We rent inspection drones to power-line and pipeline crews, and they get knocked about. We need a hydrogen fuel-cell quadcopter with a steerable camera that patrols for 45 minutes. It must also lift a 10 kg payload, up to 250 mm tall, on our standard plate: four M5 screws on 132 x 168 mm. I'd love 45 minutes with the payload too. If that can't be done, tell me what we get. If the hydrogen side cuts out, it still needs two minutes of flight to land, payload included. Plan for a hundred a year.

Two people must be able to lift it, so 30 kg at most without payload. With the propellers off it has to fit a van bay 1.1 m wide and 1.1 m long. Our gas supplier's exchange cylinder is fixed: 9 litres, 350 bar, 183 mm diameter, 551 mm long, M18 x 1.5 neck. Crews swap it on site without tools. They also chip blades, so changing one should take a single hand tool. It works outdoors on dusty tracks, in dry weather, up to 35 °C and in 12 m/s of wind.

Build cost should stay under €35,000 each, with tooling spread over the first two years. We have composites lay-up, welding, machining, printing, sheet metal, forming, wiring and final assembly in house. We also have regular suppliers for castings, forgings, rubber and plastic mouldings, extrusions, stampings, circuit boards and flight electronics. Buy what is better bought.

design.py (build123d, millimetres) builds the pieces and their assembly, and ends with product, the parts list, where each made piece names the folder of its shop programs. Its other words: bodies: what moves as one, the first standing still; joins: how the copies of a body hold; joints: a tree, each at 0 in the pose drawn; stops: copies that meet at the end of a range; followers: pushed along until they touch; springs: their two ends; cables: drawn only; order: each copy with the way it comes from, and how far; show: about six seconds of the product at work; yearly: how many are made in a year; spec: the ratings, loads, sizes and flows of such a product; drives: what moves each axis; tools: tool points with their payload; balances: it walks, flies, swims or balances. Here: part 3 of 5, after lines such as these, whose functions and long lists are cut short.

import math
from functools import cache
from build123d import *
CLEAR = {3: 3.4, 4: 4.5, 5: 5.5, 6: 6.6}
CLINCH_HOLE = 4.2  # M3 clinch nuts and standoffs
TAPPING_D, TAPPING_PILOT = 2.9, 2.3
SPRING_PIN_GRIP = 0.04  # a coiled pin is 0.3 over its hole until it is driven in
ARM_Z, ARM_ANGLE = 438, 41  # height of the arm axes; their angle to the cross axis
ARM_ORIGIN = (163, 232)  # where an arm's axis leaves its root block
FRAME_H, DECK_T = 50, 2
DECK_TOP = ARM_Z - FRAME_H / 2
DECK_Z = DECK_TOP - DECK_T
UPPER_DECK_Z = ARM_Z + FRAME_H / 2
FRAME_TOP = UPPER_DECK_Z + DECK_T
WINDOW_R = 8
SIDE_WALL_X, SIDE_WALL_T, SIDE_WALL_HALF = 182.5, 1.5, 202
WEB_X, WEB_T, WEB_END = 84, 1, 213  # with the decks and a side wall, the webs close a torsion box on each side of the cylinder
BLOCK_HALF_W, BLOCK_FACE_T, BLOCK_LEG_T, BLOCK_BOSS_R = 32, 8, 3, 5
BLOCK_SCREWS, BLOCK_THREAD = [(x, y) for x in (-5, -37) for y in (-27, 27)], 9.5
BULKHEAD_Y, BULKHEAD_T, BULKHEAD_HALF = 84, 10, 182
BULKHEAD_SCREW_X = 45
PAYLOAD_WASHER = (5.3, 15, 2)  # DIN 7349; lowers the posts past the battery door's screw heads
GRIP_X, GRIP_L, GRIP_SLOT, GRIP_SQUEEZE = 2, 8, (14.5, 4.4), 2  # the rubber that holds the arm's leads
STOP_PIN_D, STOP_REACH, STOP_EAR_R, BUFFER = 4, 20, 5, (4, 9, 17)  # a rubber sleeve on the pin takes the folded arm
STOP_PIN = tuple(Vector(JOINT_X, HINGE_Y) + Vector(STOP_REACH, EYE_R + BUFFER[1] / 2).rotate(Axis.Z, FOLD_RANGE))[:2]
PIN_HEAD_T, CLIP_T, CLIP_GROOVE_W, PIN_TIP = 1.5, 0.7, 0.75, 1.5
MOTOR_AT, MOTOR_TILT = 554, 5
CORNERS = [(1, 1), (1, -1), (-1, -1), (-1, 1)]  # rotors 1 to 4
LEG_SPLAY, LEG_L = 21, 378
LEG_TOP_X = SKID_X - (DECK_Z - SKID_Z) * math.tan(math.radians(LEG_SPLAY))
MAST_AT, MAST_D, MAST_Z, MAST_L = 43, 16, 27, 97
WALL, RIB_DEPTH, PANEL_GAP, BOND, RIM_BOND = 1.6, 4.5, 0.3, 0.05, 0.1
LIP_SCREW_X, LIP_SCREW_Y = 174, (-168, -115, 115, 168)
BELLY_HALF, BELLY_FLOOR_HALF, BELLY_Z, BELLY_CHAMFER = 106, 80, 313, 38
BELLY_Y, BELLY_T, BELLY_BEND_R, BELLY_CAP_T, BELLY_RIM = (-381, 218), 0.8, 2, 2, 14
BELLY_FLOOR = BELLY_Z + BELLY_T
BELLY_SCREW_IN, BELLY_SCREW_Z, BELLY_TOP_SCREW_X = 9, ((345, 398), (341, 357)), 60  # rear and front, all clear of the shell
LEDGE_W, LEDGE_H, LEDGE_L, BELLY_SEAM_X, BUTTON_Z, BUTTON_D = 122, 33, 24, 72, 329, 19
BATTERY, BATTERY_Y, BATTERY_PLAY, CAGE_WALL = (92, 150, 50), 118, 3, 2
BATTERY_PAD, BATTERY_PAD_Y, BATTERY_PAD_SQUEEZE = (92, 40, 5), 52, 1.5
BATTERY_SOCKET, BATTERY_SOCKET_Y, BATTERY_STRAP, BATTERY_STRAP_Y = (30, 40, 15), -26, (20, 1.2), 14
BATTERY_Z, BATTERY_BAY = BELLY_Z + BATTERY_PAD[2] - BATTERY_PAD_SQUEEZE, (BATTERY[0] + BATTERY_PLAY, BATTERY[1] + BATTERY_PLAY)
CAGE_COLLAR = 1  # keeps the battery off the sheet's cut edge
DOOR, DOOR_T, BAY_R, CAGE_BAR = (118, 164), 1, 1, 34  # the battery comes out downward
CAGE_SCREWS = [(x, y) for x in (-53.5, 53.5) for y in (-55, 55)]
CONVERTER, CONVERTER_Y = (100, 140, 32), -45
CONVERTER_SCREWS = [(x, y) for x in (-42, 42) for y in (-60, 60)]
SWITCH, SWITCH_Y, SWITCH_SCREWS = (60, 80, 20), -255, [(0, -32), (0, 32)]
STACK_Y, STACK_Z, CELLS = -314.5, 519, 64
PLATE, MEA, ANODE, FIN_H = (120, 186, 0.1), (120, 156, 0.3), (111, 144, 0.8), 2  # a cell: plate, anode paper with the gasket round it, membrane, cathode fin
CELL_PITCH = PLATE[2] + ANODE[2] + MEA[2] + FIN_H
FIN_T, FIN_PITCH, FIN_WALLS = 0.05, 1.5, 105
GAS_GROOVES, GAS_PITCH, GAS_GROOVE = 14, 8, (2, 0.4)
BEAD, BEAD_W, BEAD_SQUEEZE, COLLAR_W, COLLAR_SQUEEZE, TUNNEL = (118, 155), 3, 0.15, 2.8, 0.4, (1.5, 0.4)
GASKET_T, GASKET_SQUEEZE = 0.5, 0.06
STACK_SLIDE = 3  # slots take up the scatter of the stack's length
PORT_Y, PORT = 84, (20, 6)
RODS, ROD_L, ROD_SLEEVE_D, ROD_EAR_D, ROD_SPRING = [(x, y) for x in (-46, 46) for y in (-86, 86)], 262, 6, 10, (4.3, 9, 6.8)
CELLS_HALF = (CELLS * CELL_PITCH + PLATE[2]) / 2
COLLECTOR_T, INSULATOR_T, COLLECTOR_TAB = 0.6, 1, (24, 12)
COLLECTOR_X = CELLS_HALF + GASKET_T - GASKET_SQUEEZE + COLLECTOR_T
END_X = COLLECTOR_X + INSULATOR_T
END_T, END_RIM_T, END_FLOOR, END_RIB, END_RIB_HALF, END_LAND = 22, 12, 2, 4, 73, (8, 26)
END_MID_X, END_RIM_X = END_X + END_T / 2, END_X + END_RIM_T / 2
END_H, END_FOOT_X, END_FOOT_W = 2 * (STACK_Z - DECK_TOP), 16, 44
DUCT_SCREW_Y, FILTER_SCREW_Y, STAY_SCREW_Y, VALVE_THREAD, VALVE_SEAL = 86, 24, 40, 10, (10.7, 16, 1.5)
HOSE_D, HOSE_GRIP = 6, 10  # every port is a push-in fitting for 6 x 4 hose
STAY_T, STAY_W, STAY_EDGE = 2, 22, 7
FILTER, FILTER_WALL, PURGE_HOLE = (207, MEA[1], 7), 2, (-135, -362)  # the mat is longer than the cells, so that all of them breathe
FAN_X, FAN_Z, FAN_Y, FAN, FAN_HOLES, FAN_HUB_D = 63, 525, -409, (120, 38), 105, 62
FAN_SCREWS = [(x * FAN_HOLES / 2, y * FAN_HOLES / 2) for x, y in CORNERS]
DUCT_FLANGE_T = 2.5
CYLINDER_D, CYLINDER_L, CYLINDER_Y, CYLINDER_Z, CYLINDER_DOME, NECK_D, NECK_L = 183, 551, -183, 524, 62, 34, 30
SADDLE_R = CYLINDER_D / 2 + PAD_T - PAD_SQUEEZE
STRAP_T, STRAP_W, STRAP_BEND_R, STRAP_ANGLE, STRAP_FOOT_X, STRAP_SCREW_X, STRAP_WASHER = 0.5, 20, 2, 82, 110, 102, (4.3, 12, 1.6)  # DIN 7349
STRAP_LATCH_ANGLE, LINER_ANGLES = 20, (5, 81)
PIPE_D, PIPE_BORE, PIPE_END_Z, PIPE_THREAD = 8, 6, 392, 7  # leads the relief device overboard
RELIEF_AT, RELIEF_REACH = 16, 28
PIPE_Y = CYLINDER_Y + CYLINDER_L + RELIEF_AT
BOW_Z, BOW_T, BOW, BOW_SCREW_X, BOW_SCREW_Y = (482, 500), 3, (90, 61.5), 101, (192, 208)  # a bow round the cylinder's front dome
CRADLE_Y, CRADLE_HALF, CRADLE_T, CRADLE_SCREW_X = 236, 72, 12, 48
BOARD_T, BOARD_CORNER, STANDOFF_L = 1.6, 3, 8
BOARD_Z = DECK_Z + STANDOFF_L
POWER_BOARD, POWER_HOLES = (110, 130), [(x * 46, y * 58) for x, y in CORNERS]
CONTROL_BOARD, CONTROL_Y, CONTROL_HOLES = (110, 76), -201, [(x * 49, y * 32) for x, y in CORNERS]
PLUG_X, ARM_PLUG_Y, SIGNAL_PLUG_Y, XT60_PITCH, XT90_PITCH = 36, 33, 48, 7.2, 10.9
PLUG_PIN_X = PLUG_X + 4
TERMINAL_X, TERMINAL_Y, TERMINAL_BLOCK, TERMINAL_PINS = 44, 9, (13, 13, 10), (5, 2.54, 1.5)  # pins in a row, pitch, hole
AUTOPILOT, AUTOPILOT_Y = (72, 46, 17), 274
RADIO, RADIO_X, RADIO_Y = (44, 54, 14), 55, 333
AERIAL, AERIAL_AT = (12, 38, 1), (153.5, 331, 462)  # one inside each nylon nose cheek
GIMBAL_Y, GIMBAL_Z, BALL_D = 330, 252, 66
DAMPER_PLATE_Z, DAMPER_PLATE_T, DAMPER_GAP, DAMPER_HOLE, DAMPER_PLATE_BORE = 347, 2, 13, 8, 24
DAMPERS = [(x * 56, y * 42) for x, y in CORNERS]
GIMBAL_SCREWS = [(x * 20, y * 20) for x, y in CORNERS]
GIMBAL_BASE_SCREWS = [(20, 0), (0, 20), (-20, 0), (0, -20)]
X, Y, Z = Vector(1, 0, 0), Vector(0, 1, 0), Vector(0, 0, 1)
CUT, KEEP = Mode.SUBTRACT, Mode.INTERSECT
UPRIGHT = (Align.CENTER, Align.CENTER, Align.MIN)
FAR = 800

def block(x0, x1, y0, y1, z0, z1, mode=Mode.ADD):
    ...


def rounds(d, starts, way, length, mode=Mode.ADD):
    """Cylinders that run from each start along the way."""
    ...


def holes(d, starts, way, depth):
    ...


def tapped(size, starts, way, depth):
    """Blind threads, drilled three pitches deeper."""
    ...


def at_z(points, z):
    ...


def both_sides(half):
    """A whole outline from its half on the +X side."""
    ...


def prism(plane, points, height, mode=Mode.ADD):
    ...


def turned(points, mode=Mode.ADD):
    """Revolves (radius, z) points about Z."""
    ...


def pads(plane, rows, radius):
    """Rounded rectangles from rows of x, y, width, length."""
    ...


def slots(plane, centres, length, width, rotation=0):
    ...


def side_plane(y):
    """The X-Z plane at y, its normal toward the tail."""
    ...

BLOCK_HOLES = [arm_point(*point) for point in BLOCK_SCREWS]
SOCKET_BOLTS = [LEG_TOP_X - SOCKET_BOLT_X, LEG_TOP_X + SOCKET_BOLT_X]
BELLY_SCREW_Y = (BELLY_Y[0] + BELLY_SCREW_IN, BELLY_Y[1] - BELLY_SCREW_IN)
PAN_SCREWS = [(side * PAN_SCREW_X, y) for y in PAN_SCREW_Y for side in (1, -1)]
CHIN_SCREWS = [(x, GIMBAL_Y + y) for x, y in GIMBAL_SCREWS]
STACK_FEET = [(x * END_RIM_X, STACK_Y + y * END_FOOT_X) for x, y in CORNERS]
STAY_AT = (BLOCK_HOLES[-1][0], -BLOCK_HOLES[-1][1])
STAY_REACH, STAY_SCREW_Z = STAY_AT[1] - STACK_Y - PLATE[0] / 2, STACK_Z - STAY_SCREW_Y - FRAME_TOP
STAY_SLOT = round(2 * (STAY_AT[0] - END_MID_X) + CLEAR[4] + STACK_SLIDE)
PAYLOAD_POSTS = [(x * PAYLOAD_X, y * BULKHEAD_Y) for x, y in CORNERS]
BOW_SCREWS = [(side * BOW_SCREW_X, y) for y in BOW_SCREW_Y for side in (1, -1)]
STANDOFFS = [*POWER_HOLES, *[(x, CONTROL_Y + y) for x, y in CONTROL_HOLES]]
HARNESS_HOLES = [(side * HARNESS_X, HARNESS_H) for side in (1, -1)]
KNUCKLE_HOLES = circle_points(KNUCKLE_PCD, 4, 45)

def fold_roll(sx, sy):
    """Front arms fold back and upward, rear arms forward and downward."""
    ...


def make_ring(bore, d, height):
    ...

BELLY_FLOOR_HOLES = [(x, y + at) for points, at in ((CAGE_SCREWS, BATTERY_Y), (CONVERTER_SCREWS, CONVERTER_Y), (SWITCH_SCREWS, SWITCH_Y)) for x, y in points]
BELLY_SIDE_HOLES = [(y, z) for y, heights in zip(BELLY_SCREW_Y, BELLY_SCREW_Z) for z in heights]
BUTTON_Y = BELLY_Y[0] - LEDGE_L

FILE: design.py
def make_battery_cage():
    """Bonded over the opening in the belly's floor; the door's screws go into its inserts. The strap hangs from its roof bar, and the leads come down through the notch behind."""
    width, length, height = *BATTERY_BAY, BATTERY_Z + BATTERY[2] - BELLY_FLOOR
    bar = (BATTERY_STRAP_Y - CAGE_BAR / 2, BATTERY_STRAP_Y + CAGE_BAR / 2)
    with BuildPart() as cage:
        Box(width + 2 * CAGE_WALL, length + 2 * CAGE_WALL, height + CAGE_WALL, align=UPRIGHT)
        rounds(9, CAGE_SCREWS, Z, 14)
        extrude(pads(Plane.XY, [(0, 0, width + 2 * CAGE_COLLAR, length + 2 * CAGE_COLLAR)], BAY_R), 0.1 - BELLY_T)
        Box(width, length, 2 * height, mode=CUT)
        extrude(pads(Plane.XY, [(0, (start + end) / 2, 76, end - start) for start, end in ((8 - length / 2, bar[0]), (bar[1], length / 2 - 8))], WINDOW_R), FAR, mode=CUT)
        extrude(pads(Plane.XZ, [(0, 26, 70, 36)], WINDOW_R), FAR, both=True, mode=CUT)
        extrude(pads(Plane.YZ, [(0, 26, 94, 36)], WINDOW_R), FAR, both=True, mode=CUT)
        block(-BATTERY_SOCKET[0] / 2, BATTERY_SOCKET[0] / 2, -FAR, bar[0], 26, FAR, CUT)
        extrude(pads(Plane.XY, [(side * (width / 2 - 1), BATTERY_STRAP_Y, 2, BATTERY_STRAP[0] + 2) for side in (1, -1)], 0.5), FAR, mode=CUT)
        holes(4, CAGE_SCREWS, Z, 8)
    return cage.part


def make_battery_strap():
    """Round the pack and the cage's roof bar, so that the pack stays when the door is off."""
    (width, t), height = BATTERY_STRAP, BATTERY[2] + CAGE_WALL
    with BuildPart() as strap:
        extrude(pads(Plane.XZ, [(0, height / 2, BATTERY[0] + 2 * t, height + 2 * t)], t), width / 2, both=True)
        block(-BATTERY[0] / 2, BATTERY[0] / 2, -width, width, 0, height, CUT)
    return strap.part


def make_battery_door():
    with BuildPart() as door:
        extrude(pads(Plane.XY, [(0, 0, *DOOR)], WINDOW_R), DOOR_T)
        holes(CLEAR[3], CAGE_SCREWS, Z, DOOR_T)
    return door.part


def make_battery():
    """With its socket and the plug in it."""
    with BuildPart() as battery:
        add(make_case(BATTERY))
        extrude(pads(Plane.XY.offset(BATTERY[2]), [(0, BATTERY_SOCKET_Y, *BATTERY_SOCKET[:2])], 2), BATTERY_SOCKET[2])
    return battery.part


def make_case(size, screws=()):
    """A bought unit in its case, with M3 threads underneath."""
    with BuildPart() as case:
        extrude(pads(Plane.XY, [(0, 0, *size[:2])], 3), size[2])
        if screws:
            holes(3, screws, Z, 7)
    return case.part


def make_converter():
    with BuildPart() as converter:
        add(make_case(CONVERTER, CONVERTER_SCREWS))
        with Locations((0, 0, CONVERTER[2])):
            with GridLocations(8, 0, 11, 1):
                Box(5.5, CONVERTER[1], 20, mode=CUT)
    return converter.part


def make_main_button():
    with BuildPart() as button:
        turned([(0, -22), (BUTTON_D / 2, -22), (BUTTON_D / 2, 0), (11.5, 0), (11.5, 1), (10, 2), (8, 2), (8, 1), (7, 1), (7, 2), (0, 2)])
    return button.part


def make_button_nut():
    with BuildPart() as nut:
        with BuildSketch():
            RegularPolygon(11, 6, major_radius=False)
            Circle(BUTTON_D / 2, mode=CUT)
        extrude(amount=3)
    return nut.part


# ---- Fuel cell
PORTS = [(0, PORT_Y), (0, -PORT_Y)]
ROD_HOLE_D = ROD_SLEEVE_D + 0.2


def cell_face():
    with BuildSketch() as face:
        Rectangle(*PLATE[:2])
        with Locations(*RODS):
            Circle(ROD_HOLE_D / 2, mode=CUT)
        add(slots(Plane.XY, PORTS, *PORT), mode=CUT)
    return face.sketch


def make_bipolar_plate():
    """Carbon-coated titanium foil, which parts one cell's air from the next one's hydrogen."""
    with BuildPart() as plate:
        extrude(cell_face(), PLATE[2])
    return plate.part


def make_cell_gasket():
    """Drawn unsqueezed. Its bead seals the anode between plate and membrane; its collars seal the ports from plate to plate, and feed the anode through tunnels."""
    bead_h, gap = ANODE[2] + BEAD_SQUEEZE, CELL_PITCH - PLATE[2]
    with BuildPart() as gasket:
        with BuildSketch():
            RectangleRounded(*BEAD, BEAD_W + 0.5)
            with Locations(*[(x, y / 2) for x, y in RODS]):
                Rectangle(BEAD_W, abs(RODS[0][1]))
            Rectangle(PORT[0] - PORT[1], 2 * PORT_Y)
            RectangleRounded(BEAD[0] - 2 * BEAD_W, BEAD[1] - 2 * BEAD_W, 0.5, mode=CUT)
        extrude(amount=bead_h)
        extrude(slots(Plane.XY, PORTS, PORT[0] + 2 * COLLAR_W, PORT[1] + 2 * COLLAR_W), gap + COLLAR_SQUEEZE)
        rounds(ROD_EAR_D, RODS, Z, gap)
        holes(ROD_HOLE_D, RODS, Z, gap)
        extrude(slots(Plane.XY, PORTS, *PORT), gap + COLLAR_SQUEEZE, mode=CUT)
        with GridLocations(3 * TUNNEL[0], 0, 3, 1):
            Box(TUNNEL[0], 2 * PORT_Y, TUNNEL[1], align=UPRIGHT, mode=CUT)
    return gasket.part


def make_membrane():
    """With its sealing frame, and the anode's grooved carbon paper under it."""
    with BuildPart() as membrane:
        Box(*ANODE, align=UPRIGHT)
        with GridLocations(GAS_PITCH, 0, GAS_GROOVES, 1):
            Box(GAS_GROOVE[0], ANODE[1], GAS_GROOVE[1], align=UPRIGHT, mode=CUT)
        with Locations((0, 0, ANODE[2])):
            Box(*MEA, align=UPRIGHT)
    return membrane.part


FIN_SPAN = (FIN_WALLS - 1) * FIN_PITCH


def make_cathode_fin():
    """Folded foil with its channels along Y. It carries the current, gives the heat to the air, and backs the gasket's bead every 1.5 mm."""
    def flank(side):
        levels = (FIN_H - FIN_T / 2 + side * FIN_T / 2, FIN_T / 2 + side * FIN_T / 2)
        wall_x = lambda k: k * FIN_PITCH - side * (-1) ** k * FIN_T / 2
        return [(wall_x(0), 0), *[(wall_x(k + end), levels[k % 2]) for k in range(FIN_WALLS - 1) for end in (0, 1)], (wall_x(FIN_WALLS - 1), FIN_H)]
    with BuildPart() as fin:
        prism(side_plane(PLATE[0]), [*flank(1), *reversed(flank(-1))], PLATE[0])
    return fin.part


def make_leaf(thickness):
    """A flat layer at the stack's ends: the insulator, or the graphite foil that seals the ports at the collector."""
    with BuildPart() as leaf:
        extrude(cell_face(), thickness)
    return leaf.part


def make_insulator():
    return make_leaf(INSULATOR_T)


TERMINAL = (PLATE[0] / 2 + COLLECTOR_TAB[0] - COLLECTOR_TAB[1] / 2, (PLATE[1] - COLLECTOR_TAB[1]) / 2)


def make_collector():
    length, width = COLLECTOR_TAB
    with BuildPart() as collector:
        with BuildSketch():
            add(cell_face())
            add(slots(Plane.XY, [(TERMINAL[0] - length / 2, TERMINAL[1])], length + width, width))
            with Locations(*RODS):
                Circle(ROD_HOLE_D / 2, mode=CUT)
        extrude(amount=COLLECTOR_T)
        holes(CLEAR[5], [TERMINAL], Z, COLLECTOR_T)
    return collector.part


LUG_T, LUG_L, LUG_BARREL_D = 2, 24, 8.5


def make_cable_lug():
    """DIN 46235 for 10 mm2 and M5; the barrel points to -Y."""
    with BuildPart() as lug:
        extrude(slots(Plane.XY, [(0, -4)], 19, 11, 90), LUG_T)
        rounds(LUG_BARREL_D, [(0, -LUG_L, LUG_BARREL_D / 2)], Y, 15)
        holes(5.3, [(0, 0)], Z, LUG_T)
    return lug.part


END_EDGE_HOLES = [*[(4, [(x * END_FOOT_X, way * END_H / 2, END_RIM_T / 2) for x in (1, -1)], Y * -way, 9.5) for way in (1, -1)],
                  (3, [(-PLATE[0] / 2, y * DUCT_SCREW_Y, END_RIM_T / 2) for y in (1, -1)], X, 7),
                  (3, [(PLATE[0] / 2, y * FILTER_SCREW_Y, END_T / 2) for y in (1, -1)], -X, 7),
                  (4, [(PLATE[0] / 2, y * STAY_SCREW_Y, END_T / 2) for y in (1, -1)], -X, 7.5)]  # size, mouths, way, depth
END_POCKET_W = (PLATE[0] - 4 * END_RIB) / 3
END_POCKETS = [(k * (END_POCKET_W + END_RIB), 0) for k in (-1, 0, 1)]


def make_end_plate():
    """Turned over, it serves both ends: the hydrogen enters at the top on the right and leaves at the bottom on the left.
    Four deep ribs spread the rods' 10 kN over the cells, and disc springs keep it up as the gaskets settle."""
    with BuildPart() as plate:
        with BuildSketch() as plan:
            RectangleRounded(*PLATE[:2], 4)
            RectangleRounded(END_FOOT_W, END_H, 2)
            fillet([v for v in plan.vertices() if abs(abs(v.X) - END_FOOT_W / 2) + abs(abs(v.Y) - PLATE[1] / 2) < 0.01], 6.5)
        extrude(amount=END_RIM_T)
        block(-PLATE[0] / 2, PLATE[0] / 2, -END_RIB_HALF, END_RIB_HALF, END_RIM_T, END_T)
        with BuildSketch(Plane.XY.offset(END_FLOOR)) as pockets:
            with Locations(*END_POCKETS):
                Rectangle(END_POCKET_W, 2 * (END_RIB_HALF - END_FLOOR))
            with Locations(*[(PLATE[0] / 2 - END_RIB, way * (FILTER_SCREW_Y + STAY_SCREW_Y) / 2) for way in (1, -1)]):
                RectangleRounded(2 * END_LAND[0], END_LAND[1], 2, mode=CUT)
            fillet([v for v in pockets.vertices() if abs(v.Y) > END_RIB_HALF - END_RIB or abs(v.X - PLATE[0] / 2 + END_RIB) < 0.01], 5.5)
        extrude(amount=END_T, mode=CUT)
        holes(CLEAR[4], RODS, Z, END_T)
        holes(VALVE_THREAD, PORTS[:1], Z, END_T)  # M10 x 1
        for row in END_EDGE_HOLES:
            tapped(*row)
    return plate.part


def make_stack_stay():
    """Ties an end plate to the upper deck, so that the overhanging stack does not bend the lower deck."""
    back, top = -STAY_REACH, STAY_SCREW_Z + STAY_EDGE
    with BuildPart() as stay:
        with BuildSketch(Plane.YZ) as section:
            Polygon((STAY_EDGE, 0), (STAY_EDGE, STAY_T), (back + STAY_T, STAY_T), (back + STAY_T, top), (back, top), (back, 0), align=None)
            for radius, corner in ((STAY_T, (back + STAY_T, STAY_T)), (2 * STAY_T, (back, 0))):
                fillet(section.vertices().sort_by_distance(corner)[0], radius)
        extrude(amount=STAY_W / 2, both=True)
        extrude(slots(Plane.XY, [(0, 0)], CLEAR[4] + 1, CLEAR[4], 90), STAY_T, mode=CUT)
        extrude(slots(side_plane(back + STAY_T), [(0, STAY_SCREW_Z)], STAY_SLOT, CLEAR[4]), STAY_T, mode=CUT)
    return stay.part


VALVE_PORT, VALVE_COIL = (14, 0, 17), (-25, 0, 12)  # the floor of the hose's socket; the coil's end


def make_valve():
    """Its body swivels on the stud, which is tightened on a bonded seal."""
    with BuildPart() as valve:
        block(-10, 12, -10, 10, 0, 23)
        rounds(18, [VALVE_COIL], X, 15)
        rounds(VALVE_THREAD, [(0, 0)], -Z, VALVE_THREAD)
        rounds(HOSE_D + 5, [Vector(VALVE_PORT) + X * HOSE_GRIP], -X, HOSE_GRIP + 2)
        holes(HOSE_D, [VALVE_PORT], X, HOSE_GRIP)
        holes(4, [(0, 0, -VALVE_THREAD)], Z, VALVE_THREAD + VALVE_PORT[2] + 2.5)
        holes(4, [VALVE_PORT], -X, VALVE_PORT[0])
    return valve.part


def make_cell_monitor():
    with BuildPart() as monitor:
        block(-END_X - END_RIM_T, END_X + END_RIM_T, -9, 9, 0, 3)
        block(-CELLS_HALF, CELLS_HALF, -9, 9, (PLATE[1] - END_H) / 2, 8)
        extrude(slots(Plane.XY, [(side * END_RIM_X, 0) for side in (1, -1)], CLEAR[4] + STACK_SLIDE, CLEAR[4]), 3, mode=CUT)
    return monitor.part


FAN_MOUNTS = [(side * FAN_X + x, FAN_Z - STACK_Z + z) for side in (1, -1) for x, z in FAN_SCREWS]
DUCT_L = STACK_Y - PLATE[0] / 2 - FAN_Y
DUCT_SCREWS = [(x * END_RIM_X, y * DUCT_SCREW_Y) for x, y in CORNERS]


def make_fan_duct():
    """From the stack's rear face, along Z to the fans."""
    mouth, back = (0, 0, 2 * CELLS_HALF, FIN_SPAN), (0, FAN_Z - STACK_Z, 2 * FAN_X + FAN[0], FAN[0])
    wider = lambda row: [(*row[:2], row[2] + 2 * WALL, row[3] + 2 * WALL)]
    near, far = Plane.XY.offset(DUCT_FLANGE_T), Plane.XY.offset(DUCT_L - DUCT_FLANGE_T)
    with BuildPart() as duct:
        loft([pads(near, wider(mouth), 2.5), pads(far, wider(back), 5)])
        loft([pads(near, [mouth], 1), pads(far, [back], 3.5)], mode=CUT)
        extrude(pads(Plane.XY, [(0, 0, 2 * (END_X + END_RIM_T), 2 * DUCT_SCREW_Y + 10)], 5), DUCT_FLANGE_T)
        extrude(pads(Plane.XY, [mouth], 1), DUCT_FLANGE_T, mode=CUT)
        extrude(pads(far, wider(back), 5), DUCT_FLANGE_T)
        rounds(10, at_z(FAN_MOUNTS, DUCT_L), -Z, 9)
        holes(FAN[0] - 4, [(side * FAN_X, back[1], DUCT_L) for side in (1, -1)], -Z, DUCT_FLANGE_T)
        holes(5, at_z(FAN_MOUNTS, DUCT_L), -Z, 9)
        extrude(slots(Plane.XY, DUCT_SCREWS, CLEAR[3] + STACK_SLIDE, CLEAR[3]), DUCT_FLANGE_T, mode=CUT)
    return duct.part


def make_fan_frame():
    """120 x 38 fan along Z; the air leaves through nine guide vanes at the top."""
    side, depth = FAN
    with BuildPart() as frame:
        for z in (0, depth - 4):
            extrude(pads(Plane.XY.offset(z), [(0, 0, side, side)], 5), 4)
        Cylinder(side / 2 - 0.2, depth, align=UPRIGHT)
        rounds(9, FAN_SCREWS, Z, depth)
        holes(side - 4, [(0, 0)], Z, depth)
        with BuildSketch(Plane.XY.offset(depth - 8)):
            with BuildSketch(mode=Mode.PRIVATE) as vane:
                SlotArc(Edge.make_three_point_arc((FAN_HUB_D / 2 - 2, 0), (44, 9), (50.5, 29.5)), 1.6)
            with PolarLocations(0, 9):
                add(vane.sketch)
            Circle(FAN_HUB_D / 2)
        extrude(amount=7.7)
        rounds(40, [(0, 0, depth - 8)], -Z, 22)
        holes(4.1, [(0, 0)], Z, depth - 4)
        holes(CLEAR[4], FAN_SCREWS, Z, depth)
    return frame.part


def make_fan_rotor():
    with BuildPart() as blade:
        with Locations(Location((FAN[0] / 4 + 12, 0, 15), (38, 0, 0))):
            Box(44, 38, 1.6)
        Cylinder(FAN[0] / 2 - 3, FAN[1], align=UPRIGHT, mode=KEEP)
    with BuildPart() as rotor:
        rounds(FAN_HUB_D - 2, [(0, 0, 2)], Z, 27)
        with PolarLocations(0, 7):
            add(blade.part)
        holes(42, [(0, 0, 7.9)], Z, 22)
        rounds(4, [(0, 0, 4)], Z, 28)
    return rotor.part


def make_fan_seal():
    """The foil that closes the bearing bore."""
    with BuildPart() as seal:
        Cylinder(23, 0.3, align=UPRIGHT)
    return seal.part


def make_filter_frame():
    width, height, depth = FILTER
    ears = [(x * END_MID_X, y * FILTER_SCREW_Y) for x, y in CORNERS]
    with BuildPart() as frame:
        extrude(pads(Plane.XY, [(0, 0, width + 2 * FILTER_WALL, height + 2 * FILTER_WALL)], FILTER_WALL), depth + FILTER_WALL)
        extrude(pads(Plane.XY, [(0, y * FILTER_SCREW_Y, 2 * (END_X + END_T), 12) for y in (1, -1)], 3), DUCT_FLANGE_T)
        Box(width, height, depth, align=UPRIGHT, mode=CUT)
        extrude(pads(Plane.XY, [(x * width / 4, y * height / 4, width / 4 - 3, height / 2 - 3) for x in (-1.5, -0.5, 0.5, 1.5) for y in (1, -1)], 3), FAR, mode=CUT)
        extrude(slots(Plane.XY, ears, CLEAR[3] + STACK_SLIDE, CLEAR[3]), DUCT_FLANGE_T, mode=CUT)
    return frame.part


def make_filter():
    with BuildPart() as mat:
        Box(*FILTER, align=UPRIGHT)
    return mat.part


# ---- Cylinder
def vessel(inset):
    r, shoulder = CYLINDER_D / 2 - inset, CYLINDER_L - NECK_L - CYLINDER_DOME
    with BuildSketch(Plane.XZ) as profile:
        with Locations((0, CYLINDER_DOME), (0, shoulder)):
            Ellipse(r, CYLINDER_DOME - inset)
        with Locations((0, CYLINDER_DOME)):
            Rectangle(2 * r, shoulder - CYLINDER_DOME, align=(Align.CENTER, Align.MIN))
        Rectangle(FAR, FAR, align=Align.MIN, mode=KEEP)
    return profile.sketch


def make_cylinder():
    with BuildPart() as cylinder:
        revolve(vessel(0), Axis.Z)
        rounds(NECK_D, [(0, 0, CYLINDER_L)], -Z, NECK_L + 4)
        revolve(vessel(8), Axis.Z, mode=CUT)
        holes(18, [(0, 0, CYLINDER_L)], -Z, NECK_L + 12)  # M18 x 1.5
    return cylinder.part

REGULATOR_OUTLET, RELIEF_PORT = (28, 0, 28), (0, RELIEF_REACH, RELIEF_AT)  # the floor of the hose's socket; the mouth for the vent pipe


def make_regulator():
    with BuildPart() as regulator:
        turned([(0, -18), (9, -18), (9, 0), (19, 0), (19, 38), (15, 42), (0, 42)])
        rounds(HOSE_D + 6, [Vector(REGULATOR_OUTLET) + X * HOSE_GRIP], -X, 25)  # quick coupling
        rounds(13, [(0, 0, 16)], -X, 44)  # fill coupling
        rounds(24, [(0, -14, 18)], -Y, 20)  # pressure sensor and gauge, with the lead's plug in it
        rounds(14, [RELIEF_PORT], -Y, RELIEF_REACH)  # relief device
        holes(PIPE_D, [RELIEF_PORT], -Y, PIPE_THREAD + 2)  # M8 x 1
        holes(4, [(0, 0, -18)], Z, 18 + REGULATOR_OUTLET[2] + 2.5)
        holes(4, [REGULATOR_OUTLET], -X, REGULATOR_OUTLET[0])
        holes(HOSE_D, [REGULATOR_OUTLET], X, HOSE_GRIP)
    return regulator.part


PIPE_L = CYLINDER_Z - RELIEF_REACH + PIPE_THREAD - PIPE_END_Z


def make_vent_pipe():
    with BuildPart() as pipe:
        rounds(PIPE_D, [(0, 0)], -Z, PIPE_L)
        holes(PIPE_BORE, [(0, 0)], -Z, PIPE_L)
    return pipe.part


def make_pad(radius, thickness, half_angle, width):
    """Rubber strip about the cylinder's axis, which is Z; its middle lies toward +X."""
    with BuildPart() as pad:
        with BuildSketch(Plane.XZ.rotated((0, 0, -half_angle))):
            with Locations((radius - thickness / 2, 0)):
                Rectangle(thickness, width)
        revolve(axis=Axis.Z, revolution_arc=2 * half_angle)
    return pad.part


STRAP_LEG = CYLINDER_Z - FRAME_TOP


def make_cylinder_strap():
    """Half a band about the cylinder's axis, which is Z; Y points up."""
    inner, outer = SADDLE_R, SADDLE_R + STRAP_T
    on_arc = lambda r, share: Vector(r, 0).rotate(Axis.Z, share * STRAP_ANGLE)
    with BuildPart() as strap:
        with BuildSketch() as band:
            with BuildLine():
                for r in (inner, outer):
                    ThreePointArc(*[on_arc(r, share) for share in (0, 0.5, 1)])
                Line(on_arc(inner, 1), on_arc(outer, 1))
                Polyline((inner, 0), (inner, -STRAP_LEG), (STRAP_FOOT_X, -STRAP_LEG), (STRAP_FOOT_X, STRAP_T - STRAP_LEG), (outer, STRAP_T - STRAP_LEG), (outer, 0))
            make_face()
            for radius, corner in ((STRAP_BEND_R, (outer, STRAP_T - STRAP_LEG)), (STRAP_BEND_R + STRAP_T, (inner, -STRAP_LEG))):
                fillet(band.vertices().sort_by_distance(corner)[0], radius)
        extrude(amount=STRAP_W / 2, both=True)
        holes(CLEAR[4], [(STRAP_SCREW_X, -STRAP_LEG, 0)], Y, STRAP_T)
    return strap.part


def make_strap_latch():
    """Spot-welded to both halves of a band. Its spring keeps 300 N in the band as the cylinder swells and shrinks; drawn shut, as one piece."""
    r = SADDLE_R + STRAP_T
    with BuildPart() as latch:
        add(make_pad(r + 1, 1, STRAP_LATCH_ANGLE, STRAP_W - 4))
        prism(Plane.XY.offset(-6), [(r - 2, -24), (r + 5, -20), (r + 7, 12), (r - 2, 26)], 12)
        Cylinder(r, STRAP_W, mode=CUT)
    return latch.part


SHOULDER_Y = CYLINDER_Y + CYLINDER_L - NECK_L - CYLINDER_DOME


def make_cylinder_stop():
    """Catches the front dome below its middle, so that the cylinder still lifts out."""
    (low, high), (across, along), start, end = BOW_Z, BOW, BOW_SCREW_Y[0] - 7, BOW_SCREW_Y[1] + 7
    with BuildPart() as bow:
        with BuildSketch(Plane.XY.offset(low)):
            with Locations((0, SHOULDER_Y)):
                Ellipse(across + BOW_T, along + BOW_T)
                Ellipse(across, along, mode=CUT)
                Rectangle(FAR, FAR, align=(Align.CENTER, Align.MAX), mode=CUT)
        extrude(amount=high - low)
        for side in (1, -1):
            prism(Plane.YZ.offset(side * (across + BOW_T / 2) - BOW_T / 2), [(start, FRAME_TOP), (end, FRAME_TOP), (SHOULDER_Y, low), (SHOULDER_Y, high), (end + 20, high), (start, FRAME_TOP + 2 * BOW_T)], BOW_T)
            block(side * across, side * (BOW_SCREW_X + 5), start, end, FRAME_TOP, FRAME_TOP + BOW_T)
        holes(CLEAR[3], at_z(BOW_SCREWS, FRAME_TOP), Z, BOW_T)
    return bow.part


def make_cradle():
    """The front saddle; Y points up."""
    with BuildPart() as cradle:
        with BuildSketch():
            Polygon(*both_sides([(CRADLE_HALF - 12, 0), (CRADLE_HALF, 30), (CRADLE_HALF, FRAME_H - 2)]), align=None)
            with Locations((0, CYLINDER_Z - DECK_TOP)):
                Circle(SADDLE_R, mode=CUT)
            add(slots(Plane.XY, HARNESS_HOLES, 30, 10), mode=CUT)
        extrude(amount=CRADLE_T / 2, both=True)
        holes(TAPPING_PILOT, [(side * CRADLE_SCREW_X, 0, 0) for side in (1, -1)], Y, 10)
    return cradle.part


# ---- Circuit boards
def make_board(size, mounts, plugs=()):
    with BuildPart() as board:
        extrude(pads(Plane.XY, [(0, 0, *size)], BOARD_CORNER), BOARD_T)
        holes(3.2, mounts, Z, BOARD_T)
        for d, side, y, pitch in plugs:
            holes(d, [(side * PLUG_PIN_X, y + end * pitch / 2) for end in (1, -1)], Z, BOARD_T)
    return board.part


def make_power_board():
    count, pitch, hole = TERMINAL_PINS
    with BuildPart() as board:
        add(make_board(POWER_BOARD, POWER_HOLES, [(3.8, -1, 0, XT90_PITCH), *[(2.7, sx, sy * ARM_PLUG_Y, XT60_PITCH) for sx, sy in CORNERS]]))
        with Locations(*[(TERMINAL_X, end * TERMINAL_Y) for end in (1, -1)]):
            with GridLocations(pitch, pitch, count, count):
                Hole(hole / 2)
    return board.part


def make_control_board():
    return make_board(CONTROL_BOARD, CONTROL_HOLES)


def make_connector(length, width, height):
    """A keyed socket with its plug pushed in, lying along X."""
    with BuildPart() as connector:
        prism(Plane.YZ, [(-width / 2, 0), (width / 2 - 3, 0), (width / 2, 3), (width / 2, height - 3), (width / 2 - 3, height), (-width / 2, height)], length)
    return connector.part


XT60, XT90 = (32, 16, 8.2), (40, 21, 10.3)


def make_battery_terminal():
    with BuildPart() as terminal:
        Box(*TERMINAL_BLOCK, align=UPRIGHT)
        holes(5, [(0, 0)], Z, TERMINAL_BLOCK[2])
    return terminal.part


def make_aerial():
    with BuildPart() as aerial:
        extrude(pads(Plane.XY, [(0, 0, *AERIAL[:2])], 1), AERIAL[2])
    return aerial.part


# ---- Gimbal, about the point where its three axes meet
def make_damper_plate():
    """Serves above and below: one hole pattern for the chin's posts, one for the gimbal."""
    with BuildPart() as plate:
        with BuildSketch():
            for x, y in DAMPERS[:2]:
                SlotCenterPoint((0, 0), (x, y), 18)
            Circle(35)
        extrude(amount=DAMPER_PLATE_T)
        holes(DAMPER_HOLE, DAMPERS, Z, DAMPER_PLATE_T)
        holes(CLEAR[3], GIMBAL_SCREWS + GIMBAL_BASE_SCREWS, Z, DAMPER_PLATE_T)
        holes(DAMPER_PLATE_BORE, [(0, 0)], Z, DAMPER_PLATE_T)
    return plate.part


def make_damper():
    t, neck, top = DAMPER_PLATE_T, DAMPER_HOLE / 2, DAMPER_GAP
    with BuildPart() as damper:
        with BuildSketch(Plane.XZ):
            with BuildLine():
                Polyline((6.5, top), (neck, top), (neck, top + t), (5.5, top + t), (4.5, top + t + 2), (2, top + t + 2), (2, -t - 2), (4.5, -t - 2), (5.5, -t), (neck, -t), (neck, 0), (6.5, 0))
                ThreePointArc((6.5, 0), (10, top / 2), (6.5, top))
            make_face()
        revolve(axis=Axis.Z)
    return damper.part


GIMBAL_TOP = DAMPER_PLATE_Z - GIMBAL_Z
YAW_Z, ROLL_Y, YOKE_IN, YOKE_OUT = GIMBAL_TOP - 13, -50, BALL_D / 2 + 0.5, 50


def make_gimbal_base():
    with BuildPart() as base:
        turned([(4.05, YAW_Z), (27, YAW_Z), (28, YAW_Z + 1), (28, GIMBAL_TOP), (0, GIMBAL_TOP), (0, YAW_Z + 9), (4.05, YAW_Z + 9)])
        holes(3, at_z(GIMBAL_BASE_SCREWS, GIMBAL_TOP), -Z, 7)
    return base.part


def make_gimbal_arm():
    """The yaw rotor, and the arm that reaches back and down to the roll motor."""
    with BuildPart() as arm:
        turned([(0, YAW_Z - 17), (17, YAW_Z - 17), (21, YAW_Z - 13), (21, YAW_Z - 0.1), (4, YAW_Z - 0.1), (4, YAW_Z + 8), (0, YAW_Z + 8)])
        prism(Plane.YZ.offset(-9), [(0, YAW_Z - 4), (-28, YAW_Z - 4), (ROLL_Y - 16, 38), (ROLL_Y - 16, 0), (ROLL_Y - 6, 0), (ROLL_Y - 6, 36), (-24, YAW_Z - 15), (0, YAW_Z - 15)], 18)
        rounds(38, [(0, ROLL_Y - 0.1, 0)], -Y, 17)
        holes(8.1, [(0, ROLL_Y, 0)], -Y, 10)
    return arm.part


def make_gimbal_yoke():
    """The roll rotor, and the fork with the pitch motor and its bearing."""
    with BuildPart() as yoke:
        prism(Plane.XY.offset(-10), both_sides([(32, ROLL_Y + 3), (YOKE_OUT, -26), (YOKE_OUT, 0)]), 20)
        prism(Plane.XY.offset(-10), both_sides([(26, ROLL_Y + 12), (YOKE_IN + 4, -24), (YOKE_IN + 4, 0)]), 20, CUT)
        rounds(36, [(0, ROLL_Y, 0)], Y, 12)
        rounds(8, [(0, ROLL_Y, 0)], -Y, 9)
        for side in (1, -1):
            rounds(36, [(side * YOKE_IN, 0, 0)], X * side, YOKE_OUT - YOKE_IN)
            holes(8.1, [(side * YOKE_IN, 0, 0)], X * side, 10)
    return yoke.part


def make_gimbal_camera():
    r = BALL_D / 2
    with BuildPart() as camera:
        Sphere(r, rotation=(0, 90, 0))
        rounds(32, [(0.1 - YOKE_IN, 0, 0)], X, 2 * YOKE_IN - 0.2)
        rounds(8, [(-YOKE_IN - 9, 0, 0)], X, 2 * YOKE_IN + 18)
        rounds(50, [(0, 0, 0)], Y, r + 1)
        for d, depth in ((42, 2), (26, 4), (14, 6)):
            holes(d, [(0, r + 1, 0)], -Y, depth)
    return camera.part


# ---- Standard parts; a screw's shank points to -Z
def make_screw(kind, d, length):
    head_d, head_h = {"ISO4762": {3: (5.5, 3), 4: (7, 4), 5: (8.5, 5), 6: (10, 6)}, "ISO7380": {3: (5.7, 1.65), 4: (7.6, 2.2), 5: (9.5, 2.75)},
                      "ISO10642": {4: (8.96, 2.48)}, "TAPPING": {TAPPING_D: (5.5, 2.4)}}[kind][d]
    r = head_d / 2
    head, top = {"ISO4762": ([(d / 2, 0), (r, 0), (r, 0.9 * head_h), (0.9 * r, head_h), (0, head_h)], head_h),
                 "ISO10642": ([(d / 2, -head_h), (r, 0), (0, 0)], 0)}.get(kind, ([(d / 2, 0), (r, 0), (r, 0.2 * head_h), (0.8 * r, 0.65 * head_h), (0.5 * r, head_h), (0, head_h)], head_h))
    with BuildPart() as screw:
        turned([(0, -length), (0.38 * d, -length), (d / 2, 0.12 * d - length), *head])
        with BuildSketch(Plane.XY.offset(top)):
            RegularPolygon(d * (0.4 if kind == "ISO4762" else 0.3), 6, major_radius=False)
        extrude(amount=-0.55 * head_h, mode=CUT)
    return screw.part


def make_lock_nut(d):
    """ISO 10511."""
    flats, body, height = {4: (7, 3.2, 5), 5: (8, 4.7, 6.2)}[d]
    with BuildPart() as nut:
        with BuildSketch():
            RegularPolygon(flats / 2, 6, major_radius=False)
        extrude(amount=body)
        Cylinder(0.47 * flats, height, align=UPRIGHT)
        holes(d, [(0, 0)], Z, height)
    return nut.part


def make_grommet(bore, hole, grip):
    inner, groove, lip = bore / 2, hole / 2, hole / 2 + 1.5
    with BuildPart() as grommet:
        turned([(inner, -1.5), (groove, -1.5), (lip, -0.5), (lip, 0), (groove, 0), (groove, grip), (lip, grip), (lip, grip + 0.5), (groove, grip + 1.5), (inner, grip + 1.5)])
    return grommet.part


def make_dowel(d, length):
    with BuildPart() as dowel:
        Cylinder(d / 2, length, align=UPRIGHT)
        chamfer(dowel.edges().filter_by(GeomType.CIRCLE), d / 10)
    return dowel.part


def make_spring_pin(d, length):
    """ISO 8750."""
    with BuildPart() as pin:
        add(make_dowel(d + SPRING_PIN_GRIP, length))
        holes(0.6 * d, [(0, 0)], Z, length)
    return pin.part


def make_set_screw(d, length):
    """ISO 4026."""
    with BuildPart() as screw:
        turned([(0, -length), (0.38 * d, -length), (d / 2, 0.12 * d - length), (d / 2, 0), (0, 0)])
        with BuildSketch():
            RegularPolygon(d / 4, 6, major_radius=False)
        extrude(amount=-0.58 * d, mode=CUT)
    return screw.part


def make_disc_springs(bore, d, length, count, t):
    """DIN 6796 discs, laid alternately, at their fitted length. The top one turns its inner rim to the nut."""
    rise = length / count - t
    with BuildPart() as pack:
        for k in range(count):
            inner, outer = (k * length / count + rise * ((count - k + turn) % 2) for turn in (0, 1))
            turned([(bore / 2, inner), (bore / 2 + 0.3, inner), (d / 2 - 0.3, outer), (d / 2, outer), (d / 2, outer + t), (d / 2 - 0.3, outer + t), (bore / 2 + 0.3, inner + t), (bore / 2, inner + t)])
    return pack.part


def make_clip(groove, d):
    """DIN 6799."""
    with BuildPart() as clip:
        add(make_ring(groove, d, CLIP_T))
        block(0, d, -0.42 * groove, 0.42 * groove, 0, CLIP_T, CUT)
    return clip.part


def make_clinch_nut():
    with BuildPart() as nut:
        turned([(1.5, -0.9), (CLINCH_HOLE / 2, -0.9), (CLINCH_HOLE / 2, 0), (3.15, 0), (3.15, 1.5), (1.5, 1.5)])
    return nut.part


def make_insert(d):
    with BuildPart() as insert:
        turned([(d / 2, -6), (d / 2 + 0.5, -6), (d / 2 + 0.5, 0), (d / 2, 0)])
    return insert.part


def make_tie_rod():
    with BuildPart() as rod:
        rounds(4, [(0, 0)], -Z, ROD_L)
    return rod.part


# ---- Where the copies stand, and the order in which they go together
COPIES, BODIES, JOINS, JOINTS, STOPS, DRIVES, SPRINGS, ORDER = {}, {"frame": []}, [], [], [], [], [], []
WORLD = Location()


def spot(frame, point, way=Z, across=None):
    return frame * Plane(point, x_dir=across, z_dir=way).location


def point_of(frame, point):
    return [round(v, 3) for v in Plane(frame).from_local_coords(Vector(point))]


def way_of(frame, way):
    return [round(v, 6) for v in Plane(frame).from_local_coords(way) - frame.position]


def copy(piece, place, body="frame"):
    COPIES.setdefault(piece, []).append(place)
    BODIES.setdefault(body, []).append(name := f"{piece}-{len(COPIES[piece])}")
    return name


def put(steps, piece, places, way=Z, travel=60, body="frame", join=None):
    """One step: the copies come in along way, taken in their own axes. join: (copy, how)."""
    places = places if isinstance(places, list) else [places]
    names = [copy(piece, place, body) for place in places]
    steps.append({"put": names, "from": way_of(places[0], way), "travel": travel} if steps else {"put": names})
    JOINS.extend([name, *join] for name in names if join)
    return names[0]


def fasten(steps, piece, frame, points, way, body="frame", travel=25, join=None):
    """Screws or nuts at the points, put in from the side that way points to."""
    return put(steps, piece, [spot(frame, point, way) for point in points], Z, travel, body, join)


def put_group(steps, name, group, way, travel):
    steps += [{"group": name, "steps": group}, {"put": [f"@{name}"], "from": list(way), "travel": travel}]


def hinge(name, on, frame, point, axis, **words):
    JOINTS.append({"name": name, "type": "hinge", "on": on, "moves": name, "at": point_of(frame, point), "axis": way_of(frame, axis), **words})


def sprung_slide(name, on, frame, spring, seat, tip, axis, stops):
    """A bolt or pin that a coil spring presses from its seat toward the tip; stops: {travel: the two copies that meet}."""
    JOINTS.append({"name": name, "type": "slide", "on": on, "moves": name, "at": point_of(frame, tip), "axis": way_of(frame, axis), "range": list(stops)})
    STOPS.extend({"joint": name, "at": at, "between": pair} for at, pair in stops.items())
    SPRINGS.append({"copy": spring, "from": [on, point_of(frame, seat)], "to": [name, point_of(frame, tip)]})


def arm_frame(sx, sy):
    return spot(WORLD, (sx * ARM_ORIGIN[0], sy * ARM_ORIGIN[1], ARM_Z), Z, Vector(sx * math.cos(math.radians(ARM_ANGLE)), sy * math.sin(math.radians(ARM_ANGLE))))


def fold_frame(sx, sy):
    return arm_frame(sx, sy) * Rot(fold_roll(sx, sy), 0, 0)


def drive_frame(sx, sy):
    """The motors lean about their arms, so that their thrust helps to yaw the aircraft."""
    return arm_frame(sx, sy) * Pos(MOTOR_AT, 0, 0) * Rot(sx * sy * MOTOR_TILT, 0, 0)


def mast_frame(side):
    return spot(WORLD, point_of(arm_frame(side, -1), X * MAST_AT)) * Rot(0, 0, -ARM_ANGLE if side > 0 else 180 + ARM_ANGLE)


def leg_frame(sx, sy):
    return Pos(sx * LEG_TOP_X, sy * BULKHEAD_Y, DECK_Z) * Rot(0, 0, 90 - 90 * sx) * Rot(0, -LEG_SPLAY, 0)


def build_frame():
    deck = put(ORDER, "Lower deck", Pos(0, 0, DECK_Z))
    fasten(ORDER, "Clinch nut", WORLD, at_z(PAN_SCREWS + CHIN_SCREWS, DECK_TOP), Z, join=(deck, "press"))
    put(ORDER, "Standoff", [Pos(x, y, DECK_Z) for x, y in STANDOFFS], -Z, 20, join=(deck, "press"))
    put(ORDER, "Cradle", spot(WORLD, (0, CRADLE_Y, DECK_TOP), -Y, X), Y)
    fasten(ORDER, "Tapping screw", WORLD, [(side * CRADLE_SCREW_X, CRADLE_Y, DECK_Z) for side in (1, -1)], -Z)
    for k, corner in enumerate(CORNERS, 1):
        arm, fold, root = arm_frame(*corner), fold_frame(*corner), []
        put(root, "Root block", arm)
        knuckle = put(root, "Knuckle", fold, X, 30)
        fasten(root, "Cap screw M4x16", fold, [(-BLOCK_FACE_T, y, z) for y, z in KNUCKLE_HOLES], -X)
        put(root, "Stop buffer", fold * Pos(*STOP_PIN, -BUFFER[2] / 2), Y, 20)
        put(root, "Stop pin", fold * Pos(*STOP_PIN, -14), Z, 40, join=(knuckle, "press"))
        put(root, "Lead grip", spot(arm, X * GRIP_X, X, Y), Z, 80, join=(knuckle, "press"))
        put_group(ORDER, f"root {k}", root, Z, 60)
        fasten(ORDER, "Button screw M4x10", arm, at_z(BLOCK_SCREWS, DECK_Z - ARM_Z), -Z)
    put(ORDER, "Bulkhead", [spot(WORLD, (0, end * BULKHEAD_Y, DECK_TOP), -Y, X) for end in (1, -1)], Y)
    fasten(ORDER, "Button screw M4x10", WORLD, [(sx * BULKHEAD_SCREW_X, sy * BULKHEAD_Y, DECK_Z) for sx, sy in CORNERS], -Z)
    for k, end in enumerate((1, -1), 1):
        put(ORDER, "Harness grommet", [spot(WORLD, (x, end * (BULKHEAD_Y - BULKHEAD_T / 2), DECK_TOP + z), Y * end, X) for x, z in HARNESS_HOLES], Z, 15, join=(f"Bulkhead-{k}", "snap"))
    for side in (1, -1):
        half, upper = Rot(0, 0, 90 - 90 * side), []
        walls = [put(ORDER, "Side wall", spot(half, (SIDE_WALL_X, 0, ARM_Z), X, Y), Y), put(ORDER, "Middle web", spot(half, (WEB_X, 0, ARM_Z), X, Y), Y),
                 *[put(ORDER, "End web", spot(half, (WEB_X + WEB_T * (end < 0), 0, ARM_Z), X * end, Y * end), Y) for end in (1, -1)]]
        plate = put(upper, "Upper deck", half * Pos(0, 0, UPPER_DECK_Z))
        nuts = [*[(LIP_SCREW_X, y) for y in LIP_SCREW_Y], *[(BOW_SCREW_X, side * y) for y in BOW_SCREW_Y]]
        fasten(upper, "Clinch nut", half, at_z(nuts, UPPER_DECK_Z), -Z, join=(plate, "press"))
        put_group(ORDER, f"upper deck {side}", upper, Z, 30)
        JOINS.extend([wall, sheet, "glue"] for wall in walls for sheet in (deck, plate))
    for piece in ("Payload washer", "Payload post"):
        put(ORDER, piece, [Pos(x, y, DECK_Z - PAYLOAD_WASHER[2]) for x, y in PAYLOAD_POSTS], -Z, 20)
    put(ORDER, "Stack stay", [Pos(side * STAY_AT[0], STAY_AT[1], FRAME_TOP) for side in (1, -1)], Z, 20)
    for corner in CORNERS:
        tops = [(corner[0] * x, corner[1] * y, FRAME_TOP + STAY_T * ((x, corner[1] * y) == STAY_AT)) for x, y in BLOCK_HOLES]
        fasten(ORDER, "Button screw M4x10", WORLD, tops, Z)
        put(ORDER, "Leg socket", leg_frame(*corner), -Z, 30)
        fasten(ORDER, "Cap screw M5x65", WORLD, [(corner[0] * x, corner[1] * BULKHEAD_Y, FRAME_TOP) for x in SOCKET_BOLTS], Z, travel=75)


BATTERY_LUGS = [spot(WORLD, (TERMINAL_X, end * TERMINAL_Y, BOARD_Z + BOARD_T + TERMINAL_BLOCK[2]), Z, Y) for end in (-1, 1)]  # plus, minus


def build_electronics():
    top, power = BOARD_Z + BOARD_T, []
    board = put(power, "Power board", Pos(0, 0, BOARD_Z))
    for turn in (0, 180):
        put(power, "Arm connector", [Rot(0, 0, turn) * Pos(PLUG_X, end * ARM_PLUG_Y, top) for end in (1, -1)], Z, 20, join=(board, "solder"))
    put(power, "Supply connector", Rot(0, 0, 180) * Pos(PLUG_X, 0, top), Z, 20, join=(board, "solder"))
    for lug in BATTERY_LUGS:
        put(power, "Battery terminal", lug * Pos(0, 0, -TERMINAL_BLOCK[2]), Z, 20, join=(board, "solder"))
        put(power, "Cable lug", lug, Z, 20)
        fasten(power, "Button screw M5x10", lug, [(0, 0, LUG_T)], Z)
    put_group(ORDER, "power board", power, Z, 60)
    put(ORDER, "Control board", Pos(0, CONTROL_Y, BOARD_Z))
    fasten(ORDER, "Button screw M3x6", WORLD, at_z(STANDOFFS, top), Z)
    for piece, x, y in (("Autopilot", 0, AUTOPILOT_Y), ("Radio link", RADIO_X, RADIO_Y), ("Satellite receiver", -RADIO_X, RADIO_Y)):
        put(ORDER, piece, Pos(x, y, DECK_TOP), join=("Lower deck-1", "glue"))  # on damping foam tape


def build_belly():
    belly, rear, cage, door, floor, bay = [], [], [], [], Pos(0, 0, BELLY_FLOOR), Pos(0, BATTERY_Y)
    tub = put(belly, "Belly", WORLD)
    holder = put(cage, "Battery cage", floor * bay, join=(tub, "glue"))
    fasten(cage, "Insert M3", floor * bay, at_z(CAGE_SCREWS, 0), -Z, join=(holder, "press"))  # set in with heat
    put_group(belly, "cage", cage, Z, 100)
    put(belly, "Converter", floor * Pos(0, CONVERTER_Y), Z, 100)
    put(belly, "Main switch", floor * Pos(0, SWITCH_Y), Z, 100)
    fasten(belly, "Button screw M3x6", WORLD, at_z(BELLY_FLOOR_HOLES[len(CAGE_SCREWS):], BELLY_Z), -Z)
    put(rear, "Belly rear cap", WORLD)
    fasten(rear, "Main button", WORLD, [(0, BUTTON_Y, BUTTON_Z)], -Y, travel=30)
    fasten(rear, "Button nut", WORLD, [(0, BUTTON_Y + 2, BUTTON_Z)], Y, travel=45)
    put_group(belly, "rear cap", rear, -Y, 30)
    put(belly, "Belly front cap", WORLD, Y, 30)
    for side in (1, -1):
        fasten(belly, "Tapping screw", WORLD, [(side * BELLY_HALF, y, z) for y, z in BELLY_SIDE_HOLES], X * side)
    put_group(ORDER, "belly box", belly, -Z, 110)
    fasten(ORDER, "Tapping screw", WORLD, [(side * BELLY_TOP_SCREW_X, y, DECK_TOP) for y in BELLY_SCREW_Y for side in (1, -1)], Z)
    pack = put(ORDER, "Battery", bay * Pos(0, 0, BATTERY_Z), -Z, 80)
    strap = copy("Battery strap", bay * Pos(0, BATTERY_STRAP_Y, BATTERY_Z))
    ORDER.append({"put": [strap], "in_place": "tied"})
    JOINS.extend([strap, held, "tie"] for held in (holder, pack))
    plate = put(door, "Battery door", bay * Pos(0, 0, BELLY_Z - DOOR_T))
    put(door, "Battery pad", [bay * Pos(0, end * BATTERY_PAD_Y, BELLY_Z) for end in (1, -1)], Z, 10, join=(plate, "glue"))
    put_group(ORDER, "door", door, -Z, 20)
    fasten(ORDER, "Button screw M3x8", bay, at_z(CAGE_SCREWS, BELLY_Z - DOOR_T), -Z)


STACK = spot(WORLD, (0, STACK_Y, STACK_Z), X, Y)
STACK_ENDS = [STACK * Pos(0, 0, END_X), STACK * Rot(180, 0, 0) * Pos(0, 0, END_X)]  # right, left
VALVES = [end * Pos(0, PORT_Y, END_RIM_T + VALVE_SEAL[2]) * Rot(0, 0, turn) for end, turn in zip(STACK_ENDS, (0, 180))]  # supply, purge
LUGS = [spot(WORLD, (side * COLLECTOR_X, STACK_Y + TERMINAL[0], STACK_Z + TERMINAL[1]), X * side, Y * side) for side in (1, -1)]  # plus, at the air electrodes' end; minus
DUCT = spot(WORLD, (0, STACK_Y - PLATE[0] / 2, STACK_Z), -Y, X)
REGULATOR = spot(WORLD, (0, CYLINDER_Y + CYLINDER_L, CYLINDER_Z), Y, X)


def build_fuel_cell():
    stack, duct, z = [], [], -END_X
    put(stack, "End plate", STACK_ENDS[1])
    ends = [("Insulator", INSULATOR_T), ("Collector", COLLECTOR_T), ("Contact gasket", GASKET_T - GASKET_SQUEEZE)]
    cell = [("Bipolar plate", PLATE[2]), ("Cell gasket", 0), ("Membrane", ANODE[2] + MEA[2]), ("Cathode fin", FIN_H)]
    shifts = {"Contact gasket": Pos(0, 0, -GASKET_SQUEEZE / 2), "Cathode fin": Pos(PLATE[0] / 2, -FIN_SPAN / 2) * Rot(0, 0, 90)}
    for piece, thickness in [*ends, *cell * CELLS, cell[0], *reversed(ends)]:
        put(stack, piece, STACK * Pos(0, 0, z) * shifts.get(piece, WORLD), Z, 5)
        z += thickness
    put(stack, "Rod sleeve", [STACK * Pos(x, y, -END_X) for x, y in RODS], Z, 2 * END_X + 5)
    put(stack, "End plate", STACK_ENDS[0], Z, 10)
    fasten(stack, "Tie rod", STACK, at_z(RODS, ROD_L / 2), Z, travel=ROD_L)
    for end, valve in zip(STACK_ENDS, VALVES):
        for piece, z in (("Washer M4", 0), ("Rod spring", 0.8), ("Lock nut M4", 0.8 + ROD_SPRING[2])):
            fasten(stack, piece, end, at_z(RODS, END_RIM_T + z), Z)
        put(stack, "Valve seal", valve * Pos(0, 0, -VALVE_SEAL[2]), Z, 20)
        put(stack, "Solenoid valve", valve, Z, 20)
    face = spot(WORLD, (0, STACK_Y + PLATE[0] / 2, STACK_Z), Y, -X)
    put(stack, "Filter", face, Z, 40)
    put(stack, "Filter frame", face, Z, 40)
    fasten(stack, "Button screw M3x8", face, [(x * END_MID_X, y * FILTER_SCREW_Y, DUCT_FLANGE_T) for x, y in CORNERS], Z)
    for lug in LUGS:
        put(stack, "Cable lug", lug, Z, 20)
        fasten(stack, "Button screw M5x10", lug, [(0, 0, LUG_T)], Z)
        fasten(stack, "Lock nut M5", lug, [(0, 0, -COLLECTOR_T)], -Z)
    monitor = Pos(0, STACK_Y + END_FOOT_X, STACK_Z + END_H / 2)
    put(stack, "Cell monitor", monitor, Z, 30)
    fasten(stack, "Button screw M4x10", monitor, [(side * END_RIM_X, 0, 3) for side in (1, -1)], Z)
    shroud = put(duct, "Fan duct", DUCT)
    fasten(duct, "Insert M4", DUCT, at_z(FAN_MOUNTS, DUCT_L), Z, join=(shroud, "press"))  # set in with heat
    for k, side in enumerate((1, -1), 1):
        fan = DUCT * Pos(side * FAN_X, FAN_Z - STACK_Z, DUCT_L)
        parts = [copy("Fan frame", fan), copy("Fan rotor", fan * Rot(0, 0, 20 * k), f"fan {k}"), copy("Fan seal", fan * Pos(0, 0, FAN[1] - 0.3))]
        duct.append({"put": parts, "from": way_of(fan, Z), "travel": 30})
        JOINS.append([parts[2], parts[0], "glue"])
        fasten(duct, "Cap screw M4x45", fan, at_z(FAN_SCREWS, FAN[1]), Z, travel=50)
        hinge(f"fan {k}", "frame", fan, (0, 0, FAN[1] / 2), Z)
        DRIVES.append({"joint": f"fan {k}", "by": parts[:2], "rated": 0.06, "peak": 0.1, "speed": 7000 * 6})
    put_group(stack, "fan unit", duct, -Y, 30)
    fasten(stack, "Button screw M3x8", DUCT, at_z(DUCT_SCREWS, DUCT_FLANGE_T), Z, travel=12)
    put_group(ORDER, "fuel cell", stack, Z, 120)
    fasten(ORDER, "Button screw M4x10", WORLD, at_z(STACK_FEET, DECK_Z), -Z)
    fasten(ORDER, "Button screw M4x8", face, [(side * END_MID_X, -STAY_SCREW_Y, STAY_T) for side in (1, -1)], Z, travel=15)


def build_cylinder():
    tank = []
    for y, seat in ((BULKHEAD_Y, "Bulkhead-1"), (-BULKHEAD_Y, "Bulkhead-2"), (CRADLE_Y, "Cradle-1")):
        put(ORDER, "Saddle pad", spot(WORLD, (0, y, CYLINDER_Z), Y, -Z), -X, join=(seat, "glue"))
    put(ORDER, "Cylinder stop", WORLD, Z, 40)
    fasten(ORDER, "Button screw M3x8", WORLD, at_z(BOW_SCREWS, FRAME_TOP + BOW_T), Z)
    put(tank, "Cylinder", spot(WORLD, (0, CYLINDER_Y, CYLINDER_Z), Y, X))
    put(tank, "Regulator", REGULATOR, Z, 30)
    put(tank, "Vent pipe", Pos(0, PIPE_Y, PIPE_END_Z + PIPE_L), -Z, 20)
    put_group(ORDER, "tank", tank, Z, 150)
    for end in (1, -1):
        band, axis = [], (0, end * BULKHEAD_Y, CYLINDER_Z)
        latch = put(band, "Strap latch", spot(WORLD, axis, Y, Z))
        for side in (1, -1):
            half = spot(WORLD, axis, Y * -side, X * side)
            strap = put(band, "Cylinder strap", half, Z, 30, join=(latch, "weld"))
            put(band, "Strap liner", half * Rot(0, 0, sum(LINER_ANGLES) / 2), Z, 30, join=(strap, "glue"))
        put_group(ORDER, f"strap {end}", band, Z, 160)
        for piece, z in (("Strap washer", 0), ("Button screw M4x10", STRAP_WASHER[2])):
            fasten(ORDER, piece, WORLD, [(side * STRAP_SCREW_X, axis[1], FRAME_TOP + STRAP_T + z) for side in (1, -1)], Z)
